**Kick-off: hand cart for the construction kit**

Our customer sells a building course to schools. It needs a small hand cart that children of four to six build, load, push along a table and take apart again. Plan for 20,000 carts a year. Schools renew by yearly tender and judge the kit by what still works after several terms. One bag of spares must therefore serve any cart, with no left and right versions.

**Use**
- It rolls with 0.3 kg aboard at about 0.5 m/s, and needs no more than 0.3 N of push on a smooth table.
- It takes a brief 20 N press of the hand, and 60 N on the middle of the load area when a child leans on it.
- The load area has a clear, flat 65 x 65 mm.
- It clears a 10 mm pencil lying between the wheels.
- The handle can be set by hand, without tools, from 35 to 80 degrees behind upright. It stays there against 5 N at the grip with the cart held. At its steepest the grip is at least 80 mm above the table.
- A wheel stays on against a 5 N sideways pull, and tyres do not come off in a child's hands.
- It survives 200 builds.

**Limits**
- It fits a 230 x 150 x 120 mm shelf space at any handle setting.
- It weighs at most 150 g.
- It is used in dry classrooms and meets EN 71-1 for children over 36 months.

**Fit with the kit**
The kit has a 15 mm square grid of 4.4 mm holes, which pass M4 screws. Children have a cross-head driver and a 7 mm spanner. They will reuse the wheels singly on builds of other widths.

**Our means**
We are a toy maker with a toolroom, plastics moulding, printing and packing. Outside suppliers cover rubber, wire, pressings, turned parts, wood, foam, card and standard fasteners.

# The design

**What a leaning child does to a small cart**

The 60 N lean sets the strength. Shared evenly it is 15 N a wheel. On an uneven table only two opposite wheels may touch, which makes 30 N. The 20 N press is a third of that. Rolling with 0.3 kg puts only about 1 N on each wheel, so there the question is friction.

**A plate, and where the wheels go on it**

The load area could be a frame of narrow strips. Two strips 14.8 mm wide, 2.5 mm thick between their pockets and spanning 90 mm would see 60 x 90 / 4 = 1350 N mm. Across their holes that is 62 MPa on that thickness alone, and still 47 with the raised rims and rings counted. ABS yields near 40. One ABS plate of 5 x 9 grid places wins. It is 74.8 x 134.4 x 3.5 mm, with 0.5 mm pockets in both faces. Its middle row keeps 50.4 mm of width between the holes. Counting only the 2.5 mm between pocket floors, the stress is 1350 / 52.5 = 26 MPa.

The wheel brackets sit on the second and eighth rows, 90 mm apart. That leaves 75 mm of flat deck between them at full width. One row further in would leave 45 mm, short of the 65 asked. The last row is kept for the handle.

**Brackets that bolt on anywhere along an edge**

Each wheel has its own L-shaped ABS bracket. It lies on the deck, and its leg hangs outside the edge. One M4 screw and nut hold it, and a lip against the deck's edge sets it square. The bracket is symmetrical, so one piece serves all four corners.

The wheel load acts 22 mm outboard of the screw: 15 x 22 = 330 N mm. Across the screw hole that gives about 16 MPa, or 32 MPa with two wheels touching.

The tyre is 43 mm across, so the axle is 21.5 mm up and the leg ends 14.1 mm above the table. A 30 mm tyre would leave 7.6 mm, and the pencil would catch.

**One short axle per wheel, and it stands still**

A through axle needs fewer pieces, but it ties two wheels to one track width. The wheels are to be reused singly, so each gets a 45 mm stub axle.

The stub could turn in the bracket, but the seat there is only 4.7 mm long. With 0.2 mm of clearance the wheel would wobble by 2.4 degrees. I key the axle in the bracket and run the wheel on it instead. The hub bears at two places 9 mm apart, on either side of the load, so wobble on the axle is at most 1.3 degrees.

The axle is acetal, which runs dry on ABS. Its journal is 5.6 mm across. Drag with the load aboard is 3.8 N x 0.2 x 2.8 / 21.5 = 0.10 N for the cart, before the tyres' own rolling resistance. At the bracket, 15 N x 6.3 mm bends the shank with 22 MPa, taken as a plain 3.5 mm bar.

Elastic TPU collars hold everything, so a child needs no tool here. Two inside the bracket draw the axle's flange onto its boss. One outside keeps the wheel on. It stops on a shoulder, which leaves the wheel 0.5 mm of end play however hard it is pushed.

**A hollow wheel that traps its tyre**

Solid hubs and handle blocks would weigh about 90 g together, most of the 150 g allowed, so both are hollow. The hub is two equal ABS shells pressed together by pegs at the factory. The natural rubber tyre is stretched on by 2 percent, and its inner rib lies between the shells' rims, so it cannot simply be rolled off.

**A handle that stays where it is put**

Toothed joints hold firmly, but their screws must be eased at every change. I use friction. Two upright strips are clamped by M4 screws against the ends of a block on the deck and of a second block at the grip. With about 200 N in each of two screws and a friction of 0.25, an axis holds 2 x 200 x 0.25 x (5 + 3) mm = 0.8 N m, or 13 N at the grip. The 5 and 3 mm are the mean friction radii at the block's end and under the screw head. Lock nuts sit in pockets in the blocks, which keep them from turning.

The strips put the grip 60 mm from the foot. At the steepest setting it is 94 mm above the table. With 45 mm it would be at 80 mm, with nothing in hand. The uprights' feet meet the rear brackets at 27 and 94 degrees, which ends the travel. The same strip, pressed on the upper block, caps the grip.

The lower block plugs into the deck with three studs. Solid studs would need a fit of hundredths of a millimetre, so these are slit into springy prongs. I estimate 27 N to press the three in and 15 N to pull them straight out.

Studs alone can't hold the foot. Even five would pull out at about 25 N, while setting the handle prises at the block with up to 124 N. Lifting a loaded cart level by the grip does so with about 3.9 x 67.4 / 7.4 = 36 N, and could drop the load on a child's feet. So two M4 x 10 screws from under the deck hold the block down, where a second and a fourth stud would stand. Setting the handle adds up to 62 N to each. Their lock nuts bear on a wall 1.2 mm thick, like the one that carries 200 N at each handle screw. The upper block is the same piece, so only its two end studs grip the cap strip, whose middle hole is wider.

**Eight moulds**

At 20,000 carts a year every plastic piece is injection moulded, and the tyre is compression moulded.
- Deck and strip part in their middle plane, so both faces are alike.
- The bracket needs one slide, for the leg's outer face and the axle seat.
- The block parts through its web, with a slide at each end for the handle's screw holes and a third, on the side of the slit studs, for the two holes in its foot.
- The hub shell draws straight, with its inside on the core.
- The axle lies in the parting plane, so its flats and flutes draw.
- The collar parts at mid-flange, and its core pins meet at the crest of the bead in its bore.

Bought parts are six M4 x 10 and four M4 x 14 pan head screws, four nuts and six lock nuts. On a bracket an M4 x 10 ends 0.2 mm below the top of its nut, so no thread stands up above it. In the lower block it ends 0.3 mm past its lock nut, out of reach. There are no cables or hoses.

**Building it, and getting back in**

Brackets go on the deck first, then the lower block with its two screws from below, the uprights and the finished grip. Axles, inner collars, wheels and outer collars follow. The handle screws are tightened before the rear wheels go on, because the tyre passes 2.4 mm from the axis of the lower two and blocks an ordinary driver. Retightening one of these two later means pulling off the rear wheel on that side.

**Check against the memo**

- Push of 0.3 N at 0.5 m/s: 0.10 N in the bearings; the total is to be tested.
- 20 N and 60 N: deck 26 MPa, axle 22 MPa and brackets 16 MPa at 60 N shared evenly; to be tested, also with two wheels touching. The axle then sees 44 MPa and the brackets 32, near ABS's 40; the notch at their screw hole and the deck's twist must be worked out first.
- Flat area: met, 74 x 75 mm for 65 x 65.
- Pencil: met, 14.1 mm for 10.
- Handle range and grip height: met, 27 to 94 degrees for 35 to 80, and 94 mm for 80. Setting it by hand takes about 13 N at the grip, which prises at the lower block with up to 13 x 70.5 / 7.4 = 124 N, or 62 N on each of the screws under the deck; whether the foot stays tight on the deck meanwhile is to be tested.
- 5 N at the grip: the hinges hold 13 N when new, and perhaps half as the plastic relaxes. The same push prises at the lower block with up to 5 x 70.5 / 7.4 = 48 N, more than the studs' straight pull, so the two screws under the deck carry it, with 24 N each. To be tested.
- Wheel against 5 N: the collars should slide at 10 to 25 N; to be tested.
- Tyre retention and 200 builds: to be tested, with children of four to six building. Lock nuts are specified for only a few reuses, so their replacement from the spares must be settled first.
- Shelf space: met, at most 200 x 130 x 107 mm at any setting, for 230 x 150 x 120.
- Mass: about 137 g estimated, to be weighed.
- EN 71-1: to be tested. Collars and nuts are small parts, so we print the under-36-months warning on the pack.
- Kit grid, single wheels and no handed pieces: met, with 4.4 mm holes 15 mm apart and four equal wheel sets.
- Dry classrooms: met, the bearings need no oil and the steel is blackened.

Some weak spots stay open. Forced against its forward stop, the handle levers at the lower block and strains the screws that hold it down; that pull is still to be worked out. The cap strip comes off the grip with a straight pull of about 10 N, less than setting the handle takes; it needs two screws like the lower block's, which aren't in the model yet. An empty cart that is not held tips well before the handle slips; we must ask the customer whether children can hold it meanwhile. The lock nuts resist the screw heads' drag by only a small margin, so the screws may creep and need a turn; a lock nut with more grip must be found.

design.py (build123d, millimetres) builds the pieces and their assembly, and ends with product, the parts list, where each made piece names the folder of its shop programs. Its other words: bodies: what moves as one, the first standing still; joins: how the copies of a body hold; joints: a tree, each at 0 in the pose drawn; holds_by: the pair that keeps a setting, or hand, or load; stops: copies that meet at the end of a range; rolls: how it runs on the floor; order: each copy with the way it comes from, and how far; show: about six seconds of the product at work; along: threaded on before the wire is fixed; carries: the load of its use; yearly: how many are made in a year; spec: the ratings, loads, sizes and flows of such a product; tools: tool points with their payload.

FILE: design.py
"""Hand cart built from a plastic construction kit: a perforated deck, four free wheels and a handle that is set by hand."""
from math import cos, isclose, radians, sin, tan

from build123d import *


# The kit's system, shared by all pieces
PITCH = 15
GAP = 0.2                        # between neighbouring pieces on the grid
UNIT = PITCH - GAP
PLATE = 3.5
HOLE_D = 4.4                     # grips a stud and passes an ISO 7045 M4 screw
CENTRE_HOLE_D = 6.8              # left free in this model
LEAD_IN = 0.3
EDGE_R = 0.5
CORNER_R = 1
DRAFT = 1
DEEP_DRAFT = 0.6                 # thin ribs and long walls
SLIP = 0.15                      # pegs and lock nuts clear their seats by this

# Deck and strips
COLUMNS, ROWS = 5, 9
STRIP_HOLES = 5
END_GAP = 0.6                    # plates end short of the grid, so the cap strip clears the uprights
RELIEF = 0.5                     # depth of the honeycomb
RELIEF_DRAFT = 10
RIM = 1.2
RING_D = 7.2
CENTRE_RING_D = 9.2              # on the deck; the strips have none
CELL_HALF = UNIT / 2 - RIM
MAIN_CELL = (2.5, 6.2)           # half length at its sides and at its points
BETWEEN_CELL = (0.7, 4.4)
CELL_R = 1

# Bracket
LIP_PLAY = 0.1
LIP_X = UNIT / 2 + LIP_PLAY      # from the screw
LEG_X = LIP_X + PLATE
LEG_OUT = LEG_X + PLATE
AXLE_DROP = 0.75 * PITCH         # below the top of the deck
LEG_DROP = AXLE_DROP + UNIT / 2  # the leg's lower end
BEND_R = 3
NOTCH_W = 10
BRACKET_EDGE_R = 0.7
BOSS_D, BOSS_H = 9, 1.3          # lengthens the axle's seat and bears its flange
SEAT_PLAY = 0.1                  # round the axle's shank

# Block
BLOCK_STUDS = 5
BLOCK_L = BLOCK_STUDS * PITCH
BLOCK_WALL = 1.2
BLOCK_WEB = 1.7
TUBE_D = 7.2
TIE_H = 4.5                      # low ribs that tie each tube to the long walls
WINDOW_D = 5.2                   # through the web and the ribs' crossings
STUD_H = 3.4
STUD_GRIP = 0.02                 # the solid row, left free in this model, plugs into the tubes of another block, tight at its tips by this
# The other row is slit into springy prongs. Their tips stand 0.15 over the hole, so 0.05 is left with the kit's 0.05 tolerance on
# both pieces. They bend by 1%, so the three go in with about 27 N and slide straight out with about 15 N, time after time. Fore
# and aft they are stiff and fill the hole, so a push on the handle cocks them there and they hold the faster
PRONG_ROOT_D, PRONG_SLIT, PRONG_LEAN = 4.35, 1.2, 2
PRY_W, PRY_DEPTH = 5, 1.8        # notches in the long edges
CHANNEL_W, CHANNEL_DEPTH = 4.8, 3.6
SCREW_HOLE_D = 4.2               # through the back of each channel, and through the foot
HOLD_X = PITCH                   # two screws from under the deck hold the lower block here, in place of slit studs
CAGE_H = 8                       # the cheeks that keep a lock nut from turning
TIP_ROOM = 0.5                   # beyond the handle screw

# Wheel
TYRE_D, TYRE_W = 43, 9
TREAD_RIBS, TREAD_W, TREAD_DEPTH = 76, 6.4, 0.4
SHOULDER_DROP, TREAD_BEVEL = 0.5, 0.2   # the smooth shoulders lie below the grooves
TYRE_STRETCH = 0.8               # on the diameter
BEAD_W, BEAD_H = 3, 1.5          # the tyre's inner rib
HUB_D, HUB_W = 37.4, 13
HUB_FACE_D = 33
HUB_SHOULDER_R = 2.6
HUB_WALL = 1.5
RECESS_D, RECESS_DEPTH = 10.4, 1.7   # takes the outer collar
HUB_HOLES, HUB_HOLE_D, HUB_HOLE_R = 6, 3.6, 12
HUB_BORE = 5.8
HUB_TUBE_D, SLEEVE_D = 6, HUB_BORE + 2 * HUB_WALL
HUB_RIB_W, HUB_RIB_H = 1, 3
SOCKET_D = 1.8
SOCKET_ANGLE = 180 / HUB_HOLES
SOCKET_R = HUB_HOLE_R * cos(radians(SOCKET_ANGLE))
POST_D, PEG_H = 3.8, 3
CRUSH, CRUSH_W = 0.1, 0.4        # four fine ribs on each peg, which the factory presses home once

# Axle and collars
AXLE_D, AXLE_FLATS = 4.15, 3.5
AXLE_L = 3 * PITCH
AXLE_TIP_X = 65
BORE_LEAD = 0.9                  # depth of the cone that leads the axle into the bracket
FLANGE_T, FLANGE_SLOPE = 1.2, 0.2   # the flange lies on the bracket's boss, and falls away from the hub toward its rim
RUN_PLAY, END_PLAY = 0.2, 0.5    # of the hub on the journal
JOURNAL_D = HUB_BORE - RUN_PLAY
JOURNAL_L = HUB_W - 2 * RECESS_DEPTH + END_PLAY
FLUTE_W, FLUTE_DEPTH, FLUTE_LAND = 1.4, 1.9, 1.5   # two flutes core out the journal, fore and aft, and leave its ends round
GROOVE_D, GROOVE_R = 3.4, 0.85   # one for each collar
GROOVE_DRAW = 0.2                # the inner grooves are set toward the flange by this, so that their collars draw it onto its boss
COLLAR_D, COLLAR_FLANGE = 8.6, 3.5
NECK_D, COLLAR_L = 6.6, 5.5
COLLAR_EDGE_R = 0.9
COLLAR_GRIP = 0.15               # on the axle's four lands only
CATCH_D, CATCH_R = 3.5, 0.8      # a bead in the bore that clicks into a groove; the collar slides with 10 to 25 N

# ISO 7045 M4 pan head screws, ISO 4032 M4 nuts and ISO 10511 M4 lock nuts
THREAD_D = 4
HEAD_D, HEAD_H, HEAD_SIDE, HEAD_TOP_D = 8, 3.1, 1.4, 4.9
CROSS_D, CROSS_W, CROSS_DEPTH = 4.4, 1, 2.2
DECK_SCREW_L, HANDLE_SCREW_L = 10, 14
NUT_FLATS, NUT_H = 7, 3.2
LOCK_NUT_H, LOCK_RING_D, LOCK_TOP_D = 5, 6.6, 5.6
NUT_SEAT_X = BLOCK_L / 2 - CHANNEL_DEPTH - BLOCK_WALL   # a lock nut bears on the back of each channel
POCKET_FLATS, POCKET_L = NUT_FLATS + SLIP, LOCK_NUT_H + SLIP
LEDGE_Z = (POCKET_FLATS - WINDOW_D / 2) * tan(radians(30))   # where the pocket's slanted floor opens into the block's end window

# Places on the cart; the handle is at the rear, +y
AXLE_Z = TYRE_D / 2
DECK_TOP = AXLE_Z + AXLE_DROP
BOLT_X = (COLUMNS - 1) / 2 * PITCH
AXLE_Y = 3 * PITCH
LEG_FACE_X = BOLT_X + LEG_X + (AXLE_DROP - PLATE) * tan(radians(DEEP_DRAFT))   # where the first inner collar bears
FLANGE_X = BOLT_X + LEG_OUT + BOSS_H
WHEEL_X = FLANGE_X + FLANGE_T + JOURNAL_L / 2
SHOULDER_X = FLANGE_X + FLANGE_T + JOURNAL_L   # where the outer collar stops, clear of the hub
INNER_COLLARS_X = [LEG_FACE_X, LEG_FACE_X - COLLAR_L]
FOOT_Y = (ROWS - 1) / 2 * PITCH
FOOT_Z = DECK_TOP + UNIT / 2
LEAN = 30
HANDLE_RANGE = (-3, 64)          # from the lean; at both ends the uprights' feet meet the rear brackets
HANDLE_L = (STRIP_HOLES - 1) * PITCH
GRIP_Y = FOOT_Y + HANDLE_L * sin(radians(LEAN))
GRIP_Z = FOOT_Z + HANDLE_L * cos(radians(LEAN))
SIDES = (1, -1)                  # left, right
# name, side, end, angle at which the wheel stands
WHEELS = [("front left", 1, -1, 3), ("front right", -1, -1, 18), ("rear left", 1, 1, 129), ("rear right", -1, 1, 0)]

BASE = (Align.CENTER, Align.CENTER, Align.MIN)


def cell(side, point):
    """A six-sided pocket of the honeycomb."""
    with BuildSketch() as pocket:
        Polygon((CELL_HALF, -side), (CELL_HALF, side), (0, point), (-CELL_HALF, side), (-CELL_HALF, -side), (0, -point), align=None)
        fillet(pocket.vertices(), CELL_R)
    return pocket.sketch


def perforated_plate(columns, rows):
    """A plate of the kit, alike on both faces; the origin is its middle."""
    width, length = columns * PITCH - GAP, rows * PITCH - END_GAP
    ringed = [place.position for place in GridLocations(PITCH, PITCH, columns, rows) if place.position.length > 0]
    floor, shed = PLATE / 2 - RELIEF, RELIEF * tan(radians(RELIEF_DRAFT))
    main_cell, between_cell = cell(*MAIN_CELL), cell(*BETWEEN_CELL)
    with BuildPart() as plate:
        with BuildSketch():
            RectangleRounded(width, length, CORNER_R)
        extrude(amount=PLATE / 2, taper=DRAFT)
        fillet(plate.edges().group_by(Axis.Z)[-1], EDGE_R)
        with BuildSketch(Plane.XY.offset(PLATE / 2)):
            with GridLocations(PITCH, PITCH, columns, rows):
                add(main_cell)
            with GridLocations(PITCH, PITCH, columns + 1, rows + 1):
                add(between_cell)
            Rectangle(width - 2 * RIM, rows * PITCH - GAP - 2 * RIM, mode=Mode.INTERSECT)
        extrude(amount=-RELIEF, taper=RELIEF_DRAFT, mode=Mode.SUBTRACT)
        with Locations(Plane.XY.offset(floor)), Locations(*ringed):
            Cone(RING_D / 2, RING_D / 2 - shed, RELIEF, align=BASE)
        with Locations(Plane.XY.offset(PLATE / 2)), Locations(*ringed):
            CounterSinkHole(HOLE_D / 2, HOLE_D / 2 + LEAD_IN / 2, counter_sink_angle=60)
        if columns > 1:
            with Locations(Plane.XY.offset(floor)):
                Cone(CENTRE_RING_D / 2, CENTRE_RING_D / 2 - shed, RELIEF, align=BASE)
            with GridLocations(PITCH, PITCH, columns - 1, rows - 1):
                Hole(HOLE_D / 2)
        Hole(CENTRE_HOLE_D / 2)
        mirror(about=Plane.XY)
    return plate.part


def make_deck():
    return perforated_plate(COLUMNS, ROWS)


def make_strip():
    """Upright and cap strip."""
    return perforated_plate(1, STRIP_HOLES)


def axle_section(over=0):
    """The axle's round lands and four flats, made larger by over."""
    with BuildSketch() as section:
        Circle((AXLE_D + over) / 2)
        Rectangle(AXLE_FLATS + over, AXLE_FLATS + over, rotation=45, mode=Mode.INTERSECT)
    return section.sketch


def make_bracket():
    """The origin is the screw hole on the face that lies on the deck; the leg hangs at +x."""
    lean, deep_lean = tan(radians(DRAFT)), tan(radians(DEEP_DRAFT))
    half = UNIT / 2
    seat = axle_section(SEAT_PLAY)
    with BuildPart() as bracket:
        with BuildSketch(Plane.XZ) as side:
            Polygon((-half, 0), (LIP_X, 0), (LIP_X + PLATE * lean, -PLATE), (LEG_X, -PLATE),
                    (LEG_X + (LEG_DROP - PLATE) * deep_lean, -LEG_DROP), (LEG_OUT, -LEG_DROP),
                    (LEG_OUT, PLATE), (-half + PLATE * lean, PLATE), align=None)
            fillet(side.vertices().group_by(Axis.Y)[-1].sort_by(Axis.X)[-1], BEND_R)
            fillet(side.vertices().group_by(Axis.Y)[1].sort_by(Axis.X)[-1], EDGE_R)
        extrude(amount=UNIT, both=True)
        # the flanks lean in from the plane of the deck, upward and downward
        with BuildSketch(Plane.YZ) as end:
            foot, top = half - LEG_DROP * deep_lean, half - PLATE * lean
            Polygon((foot, -LEG_DROP), (half, 0), (top, PLATE), (-top, PLATE), (-half, 0), (-foot, -LEG_DROP), align=None)
            fillet(end.vertices().group_by(Axis.Y)[0], CORNER_R)
        extrude(amount=2 * UNIT, both=True, mode=Mode.INTERSECT)
        upper = bracket.edges().filter_by(lambda e: e.center().Z > PLATE / 4 and e.center().X < LEG_OUT - BEND_R - EDGE_R)
        bend = bracket.edges().filter_by(lambda e: e.center().Z > PLATE / 4 and e.geom_type != GeomType.LINE)
        fillet(upper + bend, BRACKET_EDGE_R)
        # the notch cores out the bend
        with BuildSketch():
            with Locations((LEG_X + PLATE, 0)):
                Rectangle(2 * PLATE, NOTCH_W)
        extrude(amount=PLATE, taper=-DRAFT, mode=Mode.SUBTRACT)
        with Locations((0, 0, PLATE), Plane(Plane.XY.origin, z_dir=(0, 0, -1))):
            CounterSinkHole(HOLE_D / 2, HOLE_D / 2 + LEAD_IN, counter_sink_angle=90)
        # the boss, and the seat that keys the axle
        mouth = Plane((LEG_OUT + BOSS_H, 0, -AXLE_DROP), x_dir=(0, 1, 0), z_dir=(-1, 0, 0))
        with BuildSketch(mouth):
            Circle(BOSS_D / 2)
        extrude(amount=BOSS_H, taper=-DRAFT)
        with BuildSketch(mouth):
            add(seat)
        extrude(amount=BOSS_H + PLATE, mode=Mode.SUBTRACT)
        with Locations(mouth):
            Cone(AXLE_D / 2 + LEAD_IN, AXLE_FLATS / 2 - LEAD_IN, BORE_LEAD, align=BASE, mode=Mode.SUBTRACT)
    return bracket.part


def slit_stud():
    """Two prongs that lean apart along x; they stand on z = 0 and reach into the wall below."""
    with BuildPart() as stud:
        with BuildSketch(Plane(Rot(0, PRONG_LEAN, 0)).offset(-BLOCK_WALL / 2)):
            Circle(PRONG_ROOT_D / 2)
        extrude(amount=STUD_H + BLOCK_WALL / 2)
        fillet(stud.edges().filter_by(GeomType.CIRCLE).sort_by(Axis.Z)[-1], EDGE_R)
        split(bisect_by=Plane.YZ.offset(PRONG_SLIT / 2))
        mirror(about=Plane.YZ)
    return stud.part


def nut_pocket():
    """The room for a lock nut and its screw's tip in the block's +x end. The nut slides in from -z until two ledges stop it in line with the screw."""
    half, flat, window = UNIT / 2, POCKET_FLATS / 2, WINDOW_D / 2
    corner, shed = flat * tan(radians(30)), half * tan(radians(DEEP_DRAFT))
    tip = BLOCK_L / 2 + PLATE - HANDLE_SCREW_L - TIP_ROOM
    with BuildPart() as pocket:
        with BuildSketch(Plane.YZ.offset(NUT_SEAT_X - POCKET_L)):
            Polygon((flat, corner), (window, LEDGE_Z), (-window, LEDGE_Z), (-flat, corner), (-flat - shed, -half), (flat + shed, -half), align=None)
        extrude(amount=2 * POCKET_L)
        with BuildSketch(Plane.YZ.offset(NUT_SEAT_X)):
            Circle(HOLE_D / 2)
            Polygon((HOLE_D / 2, 0), (-HOLE_D / 2, 0), (-HOLE_D / 2 - shed, -half), (HOLE_D / 2 + shed, -half), align=None)
        extrude(amount=-2 * POCKET_L)
        with BuildSketch(Plane.XZ):
            Polygon((tip - shed, -half), (NUT_SEAT_X + shed, -half), (NUT_SEAT_X - shed, half), (tip + shed, half), align=None)
        extrude(amount=half, both=True, mode=Mode.INTERSECT)
    return pocket.part


def make_block():
    """Length along x, solid studs toward +y and slit ones toward -y, open toward both sides of its middle web at z = 0."""
    half, end = UNIT / 2, BLOCK_L / 2
    shed = half * tan(radians(DEEP_DRAFT))
    channel_out = CHANNEL_DEPTH + BLOCK_WALL / 2    # from the back of a channel into the end wall
    mouth = HOLE_D / 2 + (STUD_H - EDGE_R) * tan(radians(DEEP_DRAFT))   # a tube's bore narrows to the common hole where a stud's tip grips
    stud, pocket = slit_stud(), nut_pocket()
    cage_l = NUT_H + BLOCK_WALL / 2 + SLIP
    with BuildPart() as block:
        with BuildSketch(Plane.YZ):
            Polygon((half, 0), (half - shed, half), (shed - half, half), (-half, 0), align=None)
        extrude(amount=end, both=True)
        fillet(block.edges().filter_by(lambda e: 0 < e.center().Z < half - EDGE_R), CORNER_R)
        fillet(block.edges().group_by(Axis.Z)[-1], EDGE_R)
        with BuildSketch(Plane.XY.offset(BLOCK_WEB / 2)):
            Rectangle(BLOCK_L - 2 * BLOCK_WALL, UNIT - 2 * BLOCK_WALL)
        extrude(amount=half, taper=-DEEP_DRAFT, mode=Mode.SUBTRACT)
        # ribs under the studs, the tubes' fins and ties, the tubes, and the walls of the end channels
        with BuildSketch():
            with GridLocations(PITCH, 0, BLOCK_STUDS, 1):
                Rectangle(BLOCK_WALL, UNIT - BLOCK_WALL)
        extrude(amount=half, taper=DEEP_DRAFT)
        with BuildSketch():
            Rectangle((BLOCK_STUDS - 1) * PITCH, BLOCK_WALL)
        extrude(amount=half, taper=DEEP_DRAFT)
        with BuildSketch():
            with GridLocations(PITCH, 0, BLOCK_STUDS - 1, 1):
                Rectangle(BLOCK_WALL, UNIT - BLOCK_WALL)
        extrude(amount=TIE_H, taper=DEEP_DRAFT)
        with GridLocations(PITCH, 0, BLOCK_STUDS - 1, 1):
            Cone(TUBE_D / 2, TUBE_D / 2 - shed, half, align=BASE)
        with BuildSketch():
            with Locations(*[(side * (end - BLOCK_WALL / 2 - channel_out / 2), 0) for side in SIDES]):
                Rectangle(channel_out, CHANNEL_W + 2 * BLOCK_WALL)
        extrude(amount=half, taper=DEEP_DRAFT)
        # a cage behind each channel, and over each hole in the foot, holds a lock nut by its flats
        with BuildSketch():
            with GridLocations(2 * NUT_SEAT_X + BLOCK_WALL - cage_l, 0, 2, 1):
                Rectangle(cage_l, POCKET_FLATS + 2 * BLOCK_WALL)
            with Locations(*[(side * HOLD_X, (BLOCK_WALL / 2 - half) / 2) for side in SIDES]):
                Rectangle(POCKET_FLATS + 2 * BLOCK_WALL, half - BLOCK_WALL / 2)
        extrude(amount=CAGE_H / 2, taper=DEEP_DRAFT)
        # end channels, tube bores, windows between the tubes, and prying notches
        with BuildSketch():
            with Locations(*[(side * end, 0) for side in SIDES]):
                Rectangle(2 * CHANNEL_DEPTH, CHANNEL_W)
        extrude(amount=half, taper=-DEEP_DRAFT, mode=Mode.SUBTRACT)
        with GridLocations(PITCH, 0, BLOCK_STUDS - 1, 1):
            Cone(mouth - shed, mouth, half, align=BASE, mode=Mode.SUBTRACT)
            with Locations((0, 0, half - LEAD_IN)):
                Cone(HOLE_D / 2, mouth + LEAD_IN / 2, LEAD_IN, align=BASE, mode=Mode.SUBTRACT)
        with GridLocations(PITCH, 0, BLOCK_STUDS - 2, 1):
            Cone(WINDOW_D / 2, WINDOW_D / 2 + shed, half, align=BASE, mode=Mode.SUBTRACT)
        with BuildSketch(Plane.XY.offset(LEDGE_Z)):
            with GridLocations(2 * NUT_SEAT_X - POCKET_L, 0, 2, 1):
                Rectangle(POCKET_L + 2 * LEDGE_Z * tan(radians(DEEP_DRAFT)), WINDOW_D)
            with Locations(*[(side * HOLD_X, BLOCK_WALL - half + POCKET_L / 2) for side in SIDES]):
                Rectangle(WINDOW_D, POCKET_L + 2 * LEDGE_Z * tan(radians(DEEP_DRAFT)))
        extrude(amount=half, taper=-DEEP_DRAFT, mode=Mode.SUBTRACT)
        with BuildSketch(Plane.XY.offset(half - PRY_DEPTH)):
            with GridLocations(PITCH, UNIT - BLOCK_WALL, BLOCK_STUDS - 1, 2):
                Rectangle(PRY_W, 2 * BLOCK_WALL)
        extrude(amount=PRY_DEPTH, taper=-DRAFT, mode=Mode.SUBTRACT)
        mirror(about=Plane.XY)
        # the lock nuts' pockets open to the rear, and each screw passes through the back of its channel or through the foot
        with PolarLocations(0, 2):
            add(pocket, mode=Mode.SUBTRACT)
        with Locations(*[Plane((side * HOLD_X, NUT_SEAT_X + BLOCK_WALL - half, 0), x_dir=(0, -1, 0), z_dir=(0, 0, 1)) for side in SIDES]):
            add(pocket, mode=Mode.SUBTRACT)
        with Locations(*[Plane((side * (end - CHANNEL_DEPTH), 0, 0), z_dir=(side, 0, 0)) for side in SIDES],
                       *[Plane((side * HOLD_X, -half, 0), z_dir=(0, -1, 0)) for side in SIDES]):
            CounterSinkHole(SCREW_HOLE_D / 2, SCREW_HOLE_D / 2 + LEAD_IN / 2, depth=2 * BLOCK_WALL, counter_sink_angle=60)
        with BuildSketch(Plane.XZ.offset(-half - STUD_H)):
            with GridLocations(PITCH, 0, BLOCK_STUDS, 1):
                Circle((HOLE_D + STUD_GRIP) / 2)
        extrude(amount=STUD_H + BLOCK_WALL / 2)
        fillet(block.edges().group_by(Axis.Y)[-1], EDGE_R)
        # the slit row, at every other place
        with Locations(Plane.XZ.offset(half)), GridLocations(2 * PITCH, 0, (BLOCK_STUDS + 1) // 2, 1):
            add(stud)
    return block.part


def crush_ribs(hole_d):
    """The section of four ribs that grip a hole and give way at their tips, so that the hole is hardly stretched."""
    with BuildSketch() as ribs:
        Rectangle(2 * hole_d, CRUSH_W)
        Rectangle(CRUSH_W, 2 * hole_d)
        Circle((hole_d + CRUSH) / 2, mode=Mode.INTERSECT)
    return ribs.sketch


def make_hub_shell():
    """Half a hub; its twin meets it at z = 0, turned over about x."""
    # the two shells meet at their tubes and sleeves, inside the tyre
    face, rim, shoulder, bore = HUB_W / 2, HUB_D / 2, TYRE_W / 2, HUB_BORE / 2
    ceiling, floor = face - HUB_WALL, face - RECESS_DEPTH
    shed = shoulder * tan(radians(DRAFT))
    peg_ribs = crush_ribs(SOCKET_D)
    with BuildPart() as shell:
        # face, rim, recess and sleeve, whose bore is narrowest at the wheel's two sides
        with BuildSketch(Plane.XZ) as section:
            with BuildLine():
                Polyline((HUB_FACE_D / 2, face), (RECESS_D / 2, face), (RECESS_D / 2 - shed, floor),
                         (bore + LEAD_IN, floor), (bore, floor - LEAD_IN), (bore + floor * tan(radians(DEEP_DRAFT)), LEAD_IN), (bore + LEAD_IN, 0),
                         (SLEEVE_D / 2 - shed, 0), (SLEEVE_D / 2, floor - HUB_WALL), (RECESS_D / 2 + HUB_WALL / 2, floor - HUB_WALL),
                         (RECESS_D / 2 + HUB_WALL, ceiling), (rim - 1.5 * HUB_WALL, ceiling), (rim - HUB_WALL - shed, ceiling - HUB_WALL / 2),
                         (rim - HUB_WALL, BEAD_W / 2), (rim - LEAD_IN, BEAD_W / 2), (rim, BEAD_W / 2 + LEAD_IN), (rim - shed, shoulder))
                RadiusArc((rim - shed, shoulder), (HUB_FACE_D / 2, face), -HUB_SHOULDER_R)
            make_face()
            fillet(section.vertices().filter_by(lambda v: isclose(v.Y, ceiling) or isclose(v.Y, floor - HUB_WALL)), EDGE_R)
        revolve(axis=Axis.Z)
        # tubes round the holes, posts for pegs and sockets, and ribs that tie them
        inside = Plane.XY.offset(ceiling)
        with BuildSketch(inside):
            with PolarLocations(HUB_HOLE_R, HUB_HOLES):
                Circle(HUB_TUBE_D / 2)
            for start in (SOCKET_ANGLE, -SOCKET_ANGLE):
                with PolarLocations(SOCKET_R, 2, start):
                    Circle(POST_D / 2)
        extrude(amount=-ceiling, taper=DEEP_DRAFT)
        with BuildSketch(inside):
            with PolarLocations(SOCKET_R, HUB_HOLES, SOCKET_ANGLE):
                Rectangle(HUB_RIB_W, HUB_HOLE_R - HUB_HOLE_D)
        extrude(amount=-HUB_RIB_H, taper=DEEP_DRAFT)
        # pegs with crush ribs for the twin's sockets
        with BuildSketch():
            with PolarLocations(SOCKET_R, 2, -SOCKET_ANGLE):
                Circle((SOCKET_D - SLIP) / 2)
        extrude(amount=-PEG_H)
        chamfer(shell.edges().group_by(Axis.Z)[0], LEAD_IN)
        with BuildSketch():
            with PolarLocations(SOCKET_R, 2, -SOCKET_ANGLE):
                add(peg_ribs)
        extrude(amount=2 * LEAD_IN - PEG_H)
        with Locations(Plane((0, 0, 0), x_dir=(1, 0, 0), z_dir=(0, 0, -1))), PolarLocations(SOCKET_R, 2, -SOCKET_ANGLE):
            CounterSinkHole(SOCKET_D / 2, SOCKET_D / 2 + LEAD_IN, depth=PEG_H, counter_sink_angle=90)
        with Locations(Plane.XY.offset(face)):
            with PolarLocations(HUB_HOLE_R, HUB_HOLES):
                CounterSinkHole(HUB_HOLE_D / 2, HOLE_D / 2, counter_sink_angle=90)
            with PolarLocations(SOCKET_R, 2, SOCKET_ANGLE):
                CounterSinkHole(SOCKET_D / 2, SOCKET_D / 2 + LEAD_IN, counter_sink_angle=90)
        with PolarLocations(HUB_HOLE_R, HUB_HOLES):
            Cone(HUB_HOLE_D / 2 + shed, HUB_HOLE_D / 2, face - LEAD_IN, align=BASE, mode=Mode.SUBTRACT)
    return shell.part


def make_tyre():
    """About z, with its bore as moulded, before it is stretched over the hub."""
    # the tread is drawn at its fitted size, and what the stretch adds to it is left out
    bore, crown, bead = (HUB_D - TYRE_STRETCH) / 2, TYRE_D / 2, HUB_D / 2 - BEAD_H
    shoulder = (crown - SHOULDER_DROP, TREAD_W / 2 + TREAD_BEVEL)
    wall = (HUB_D / 2 + LEAD_IN, TYRE_W / 2)
    with BuildPart() as tyre:
        with BuildSketch(Plane.XZ):
            with BuildLine():
                Polyline(wall, (bore + LEAD_IN, TYRE_W / 2), (bore, TYRE_W / 2 - LEAD_IN), (bore, BEAD_W / 2), (bead, BEAD_W / 2),
                         (bead, 0), (crown, 0), (crown, TREAD_W / 2), shoulder)
                TangentArc(wall, shoulder, tangent=(1, 0))
            make_face()
            mirror(about=Plane.XZ)
        revolve(axis=Axis.Z)
        with PolarLocations(crown, TREAD_RIBS, 180 / TREAD_RIBS):
            Cylinder(TREAD_DEPTH, TYRE_W, mode=Mode.SUBTRACT)
    return tyre.part


def make_axle():
    """A stub axle along z; its flange lies on the bracket at z = 0. The shank below is keyed in the bracket, and the wheel runs on the journal above."""
    land, journal, shoulder = AXLE_D / 2, JOURNAL_D / 2, FLANGE_T + JOURNAL_L
    tip = AXLE_TIP_X - FLANGE_X
    heel = tip - AXLE_L
    grooves = [shoulder + COLLAR_L / 2, *[x - FLANGE_X - COLLAR_L / 2 + GROOVE_DRAW for x in INNER_COLLARS_X]]
    with BuildPart() as axle:
        # shank, flange
        with BuildSketch(Plane.XZ):
            Polygon((0, heel), (land - LEAD_IN, heel), (land, heel + LEAD_IN), (land, 0), (BOSS_D / 2, 0),
                    (BOSS_D / 2, FLANGE_T - FLANGE_SLOPE), (journal + 2 * LEAD_IN, FLANGE_T), (journal, FLANGE_T),
                    (journal, shoulder - LEAD_IN / 2), (journal - LEAD_IN / 2, shoulder), (land, shoulder),
                    (land, tip - LEAD_IN), (land - LEAD_IN, tip), (0, tip), align=None)
            with Locations(*[(GROOVE_D / 2 + GROOVE_R, z) for z in grooves]):
                Circle(GROOVE_R, mode=Mode.SUBTRACT)
        revolve(axis=Axis.Z)
        for start, stop in ((heel, 0), (shoulder, tip)):
            with BuildSketch(Plane.XY.offset(start)):
                Circle(BOSS_D)
                Rectangle(AXLE_FLATS, AXLE_FLATS, rotation=45, mode=Mode.SUBTRACT)
            extrude(amount=stop - start, mode=Mode.SUBTRACT)
        for side in SIDES:
            with BuildSketch(Plane((0, side * (journal - FLUTE_DEPTH), FLANGE_T + JOURNAL_L / 2), x_dir=(0, 0, 1), z_dir=(0, side, 0))):
                SlotOverall(JOURNAL_L - 2 * FLUTE_LAND, FLUTE_W)
            extrude(amount=journal, taper=-DRAFT, mode=Mode.SUBTRACT)
    return axle.part


def make_collar():
    """An elastic keeper for the axle, in TPU of 80 Shore A; it bears on z = 0."""
    shed = COLLAR_FLANGE / 2 * tan(radians(DRAFT))
    bore = (AXLE_D - COLLAR_GRIP) / 2
    with BuildPart() as collar:
        with BuildSketch(Plane.XZ) as section:
            Polygon((bore + LEAD_IN, 0), (COLLAR_D / 2 - shed, 0), (COLLAR_D / 2, COLLAR_FLANGE / 2), (COLLAR_D / 2 - shed, COLLAR_FLANGE),
                    (NECK_D / 2, COLLAR_FLANGE), (NECK_D / 2 - shed, COLLAR_L), (bore + LEAD_IN, COLLAR_L),
                    (bore, COLLAR_L - LEAD_IN), (bore, LEAD_IN), align=None)
            fillet(section.vertices().group_by(Axis.X)[-2], COLLAR_EDGE_R)
            fillet(section.vertices().group_by(Axis.Y)[-1].sort_by(Axis.X)[-1], EDGE_R)
            with Locations((CATCH_D / 2 + CATCH_R, COLLAR_L / 2)):
                Circle(CATCH_R)
        revolve(axis=Axis.Z)
    return collar.part


def pan_head_screw(length):
    """ISO 7045 M4; the origin is under its head."""
    with BuildPart() as screw:
        with BuildSketch(Plane.XZ):
            with BuildLine():
                Polyline((HEAD_TOP_D / 2, HEAD_H), (0, HEAD_H), (0, -length), (THREAD_D / 2 - EDGE_R, -length), (THREAD_D / 2, EDGE_R - length),
                         (THREAD_D / 2, 0), (HEAD_D / 2, 0), (HEAD_D / 2, HEAD_SIDE))
                TangentArc((HEAD_D / 2, HEAD_SIDE), (HEAD_TOP_D / 2, HEAD_H), tangent=(0, 1))
            make_face()
        revolve(axis=Axis.Z)
        with BuildSketch(Plane.XZ, Plane.YZ):
            Polygon((CROSS_D / 2, HEAD_H), (-CROSS_D / 2, HEAD_H), (-CROSS_W, HEAD_H - CROSS_DEPTH), (CROSS_W, HEAD_H - CROSS_DEPTH), align=None)
        extrude(amount=CROSS_W / 2, both=True, mode=Mode.SUBTRACT)
    return screw.part


def make_deck_screw():
    return pan_head_screw(DECK_SCREW_L)


def make_handle_screw():
    return pan_head_screw(HANDLE_SCREW_L)


def make_nut():
    """ISO 4032 M4, standing on z = 0."""
    with BuildPart() as nut:
        with BuildSketch():
            RegularPolygon(NUT_FLATS / 2, 6, major_radius=False)
        extrude(amount=NUT_H)
        with BuildSketch(Plane.XZ):
            out, drop = NUT_FLATS / 2 + 1, tan(radians(30))
            Polygon((THREAD_D / 2 + LEAD_IN, 0), (NUT_FLATS / 2, 0), (out, drop), (out, NUT_H - drop), (NUT_FLATS / 2, NUT_H),
                    (THREAD_D / 2 + LEAD_IN, NUT_H), (THREAD_D / 2, NUT_H - LEAD_IN), (THREAD_D / 2, LEAD_IN), align=None)
        revolve(axis=Axis.Z, mode=Mode.INTERSECT)
    return nut.part


def make_lock_nut():
    """ISO 10511 M4, standing on z = 0 with its nylon ring on top."""
    body = make_nut()
    with BuildPart() as nut:
        add(body)
        with Locations((0, 0, NUT_H)):
            Cone(LOCK_RING_D / 2, LOCK_TOP_D / 2, LOCK_NUT_H - NUT_H, align=BASE)
        Hole(THREAD_D / 2)
    return nut.part


def on_axle(wheel, x, turns=False):
    """A place on a wheel's axis, x from the middle of the cart, with z pointing outward. turns: at the wheel's own angle."""
    _, side, end, angle = wheel
    return Pos(side * x, end * AXLE_Y, AXLE_Z) * Rot(angle if turns else 0, 0, 0) * Rot(0, side * 90, 0)


if __name__ == "__main__":
    deck, strip, bracket, block = make_deck(), make_strip(), make_bracket(), make_block()
    hub_shell, tyre, axle, collar = make_hub_shell(), make_tyre(), make_axle(), make_collar()
    deck_screw, handle_screw, nut, lock_nut = make_deck_screw(), make_handle_screw(), make_nut(), make_lock_nut()
    over = Rot(180, 0, 0)
    bolts = [Pos(side * BOLT_X, end * AXLE_Y, DECK_TOP) * Rot(0, 0, 90 - side * 90) for _, side, end, _ in WHEELS]
    foot, grip = Pos(0, FOOT_Y, FOOT_Z), Pos(0, GRIP_Y, GRIP_Z)
    upright = foot * Rot(90 - LEAN, 0, 0) * Pos(0, HANDLE_L / 2, 0)
    pivots = [pivot * Rot(0, side * 90, 0) for pivot in (foot, grip) for side in SIDES]
    assembly = Compound(children=[
        Location((0, 0, DECK_TOP - PLATE / 2)) * deck,  # Deck-1
        *[bolt * bracket for bolt in bolts],  # Bracket
        *[bolt * Pos(0, 0, -PLATE) * over * deck_screw for bolt in bolts],  # Deck screw
        *[Pos(side * HOLD_X, FOOT_Y, DECK_TOP - PLATE) * over * deck_screw for side in SIDES],  # Deck screw
        *[bolt * Pos(0, 0, PLATE) * nut for bolt in bolts],  # Nut
        foot * Rot(90, 0, 0) * block,  # Block-1
        grip * Rot(90, 0, 180) * block,  # Block-2
        *[upright * Pos(side * (BLOCK_L + PLATE) / 2, 0, 0) * Rot(0, 90, 0) * strip for side in SIDES],  # Upright
        grip * Pos(0, 0, (UNIT + PLATE) / 2) * Rot(0, 0, 90) * strip,  # Cap strip-1
        *[pivot * Pos(0, 0, BLOCK_L / 2 + PLATE) * handle_screw for pivot in pivots],  # Handle screw
        *[pivot * Pos(0, 0, NUT_SEAT_X) * Rot(180, 0, 90) * lock_nut for pivot in pivots],  # Lock nut
        *[Pos(side * HOLD_X, FOOT_Y, DECK_TOP + BLOCK_WALL) * Rot(0, 0, 90) * lock_nut for side in SIDES],  # Lock nut
        *[on_axle(wheel, FLANGE_X) * axle for wheel in WHEELS],  # Axle
        *[on_axle(wheel, WHEEL_X, turns=True) * tyre for wheel in WHEELS],  # Tyre
        *[on_axle(wheel, WHEEL_X, turns=True) * turn * hub_shell for wheel in WHEELS for turn in (over, Rot())],  # Hub shell
        *[on_axle(wheel, x) * over * collar for wheel in WHEELS for x in INNER_COLLARS_X],  # Collar
        *[on_axle(wheel, SHOULDER_X) * collar for wheel in WHEELS],  # Collar
    ])


def wheel_copies(n):
    """Names of wheel n's tyre and its inner and outer hub shell."""
    return f"Tyre-{n}", f"Hub shell-{2 * n - 1}", f"Hub shell-{2 * n}"


def axle_copies(n):
    """Names of wheel n's axle, its first and second inner collar, and its outer collar."""
    return f"Axle-{n}", f"Collar-{2 * n - 1}", f"Collar-{2 * n}", f"Collar-{2 * len(WHEELS) + n}"


def wheel_joins(n):
    tyre, inner, outer = wheel_copies(n)
    axle, *collars = axle_copies(n)
    # the axle is keyed in its bracket and kept between its flange and the inner collars, so it has no join to it
    # tyre and collars are not pressed with a tool: they are elastic and stretched on
    return [[inner, outer, "press"], [tyre, inner, "press"], [tyre, outer, "press"], *[[copy, axle, "press"] for copy in collars]]


def wheel_steps(n, side):
    tyre, inner, outer = wheel_copies(n)
    axle, first, second, keeper = axle_copies(n)
    outside, inside = [side, 0, 0], [-side, 0, 0]
    return [
        {"put": [axle], "from": outside, "travel": 30},
        {"put": [first], "from": inside, "travel": 23},
        {"put": [second], "from": inside, "travel": 18},
        {"group": f"wheel {n}", "steps": [{"put": [inner]}, {"put": [tyre], "from": outside, "travel": 15}, {"put": [outer], "from": outside, "travel": 15}]},
        {"put": [f"@wheel {n}"], "from": outside, "travel": 25},
        {"put": [keeper], "from": outside, "travel": 12},
    ]


NUMBERED = list(enumerate(WHEELS, 1))
UP, DOWN, LEFT, RIGHT, REAR = [0, 0, 1], [0, 0, -1], [1, 0, 0], [-1, 0, 0], [0, 1, 0]
PAYLOAD_KG = 0.3

product = {
    "name": "Construction kit hand cart",
    "yearly": 20000,
    "pieces": {
        "Deck": {"folder": "deck", "material": "ABS", "finish": "#f7f7ee plastic"},
        "Bracket": {"folder": "bracket", "material": "ABS", "finish": "#f9bc30 plastic"},
        "Block": {"folder": "block", "material": "ABS", "finish": "#4b4a42 plastic"},
        "Upright": {"folder": "strip", "material": "ABS", "finish": "#0a35b0 plastic"},
        "Cap strip": {"folder": "strip", "material": "ABS", "finish": "#9c9e99 plastic"},
        "Hub shell": {"folder": "hub_shell", "material": "ABS", "finish": "#d6d2bd plastic"},
        "Tyre": {"folder": "tyre", "material": "rubber NR", "finish": "black rubber"},
        "Axle": {"folder": "axle", "material": "acetal (POM)", "finish": "black plastic"},
        "Collar": {"folder": "collar", "material": "TPU", "finish": "black plastic"},
        "Deck screw": {"bought": f"ISO7045 M4x{DECK_SCREW_L}", "finish": "blackened steel"},
        "Handle screw": {"bought": f"ISO7045 M4x{HANDLE_SCREW_L}", "finish": "blackened steel"},
        "Nut": {"bought": "ISO4032 M4", "finish": "blackened steel"},
        "Lock nut": {"bought": "ISO10511 M4", "finish": "blackened steel"},
    },
    "bodies": {
        "chassis": ["Deck-1"],
        "handle": ["Upright-1", "Upright-2"],   # two strips that move as one only because both are screwed to the grip
        "grip": ["Block-2", "Cap strip-1", "Handle screw-3", "Handle screw-4", "Lock nut-3", "Lock nut-4"],
        **{f"{name} wheel": list(wheel_copies(n)) for n, (name, *_) in NUMBERED},
    },
    "joins": [["Block-1", "Deck-1", "press"], ["Block-2", "Cap strip-1", "press"], *[join for n, _ in NUMBERED for join in wheel_joins(n)]],
    "joints": [
        *[{"name": f"{name} wheel", "type": "hinge", "on": "chassis", "moves": f"{name} wheel", "at": [side * WHEEL_X, end * AXLE_Y, AXLE_Z], "axis": LEFT}
          for name, side, end, _ in WHEELS],
        # both handle axes are friction hinges: each screw squeezes its upright against a block with about 200 N, which holds 0.8 N m an axis,
        # and its lock nut keeps it from turning with the upright, so that they are set by hand without easing the screws
        # each axis has a screw on either side, of which one is named
        {"name": "handle", "type": "hinge", "on": "chassis", "moves": "handle", "at": [0, FOOT_Y, FOOT_Z], "axis": RIGHT, "range": list(HANDLE_RANGE),
         "holds_by": ["Handle screw-1", "Upright-1"]},
        {"name": "grip", "type": "hinge", "on": "handle", "moves": "grip", "at": [0, GRIP_Y, GRIP_Z], "axis": LEFT, "holds_by": ["Handle screw-4", "Upright-2"]},
    ],
    "stops": [{"joint": "handle", "at": end, "between": ["Upright-1", "Bracket-3"]} for end in HANDLE_RANGE],
    "rolls": {"along": [0, -1, 0], "wheels": [[f"{name} wheel", f"Tyre-{n}"] for n, (name, *_) in NUMBERED]},
    "order": [
        {"put": ["Deck-1"]},
        {"put": [f"Bracket-{n}" for n, _ in NUMBERED], "from": UP, "travel": 25},
        {"put": [f"Deck screw-{n}" for n, _ in NUMBERED], "from": DOWN, "travel": 25},
        {"put": [f"Nut-{n}" for n, _ in NUMBERED], "from": UP, "travel": 10},
        {"put": ["Block-1"], "from": UP, "travel": 15},
        {"put": ["Lock nut-1", "Lock nut-2", "Lock nut-5", "Lock nut-6"], "from": REAR, "travel": 15},
        {"put": ["Deck screw-5", "Deck screw-6"], "from": DOWN, "travel": 25},
        {"put": ["Upright-1"], "from": LEFT, "travel": 15},
        {"put": ["Handle screw-1"], "from": LEFT, "travel": 20},
        {"put": ["Upright-2"], "from": RIGHT, "travel": 15},
        {"put": ["Handle screw-2"], "from": RIGHT, "travel": 20},
        {"group": "grip", "steps": [{"put": ["Block-2"]}, {"put": ["Cap strip-1"], "from": UP, "travel": 10},
                                    {"put": ["Lock nut-3", "Lock nut-4"], "from": REAR, "travel": 15}]},
        {"put": ["@grip"], "from": UP, "travel": 30},
        {"put": ["Handle screw-3"], "from": LEFT, "travel": 20},
        {"put": ["Handle screw-4"], "from": RIGHT, "travel": 20},
        *[step for n, (_, side, *_) in NUMBERED for step in wheel_steps(n, side)],
    ],
    "show": [
        {"move": {"roll": 140}, "seconds": 2},
        {"move": {"handle": 40, "grip": 40}, "seconds": 1},
        {"move": {"roll": 0}, "seconds": 2},
        {"move": {"handle": 0, "grip": 0}, "seconds": 1},
    ],
    "tools": [{"on": "Deck-1", "at": [0, 0, DECK_TOP], "payload_kg": PAYLOAD_KG}],
    "carries": [{"on": ["Deck-1"], "newtons": 20}],   # a child's hand pressed on the deck
    "spec": {"grams": 137, "loads": [{"on": "Deck-1", "newtons": 60, "way": DOWN, "at": [0, 0, DECK_TOP]}]},
}
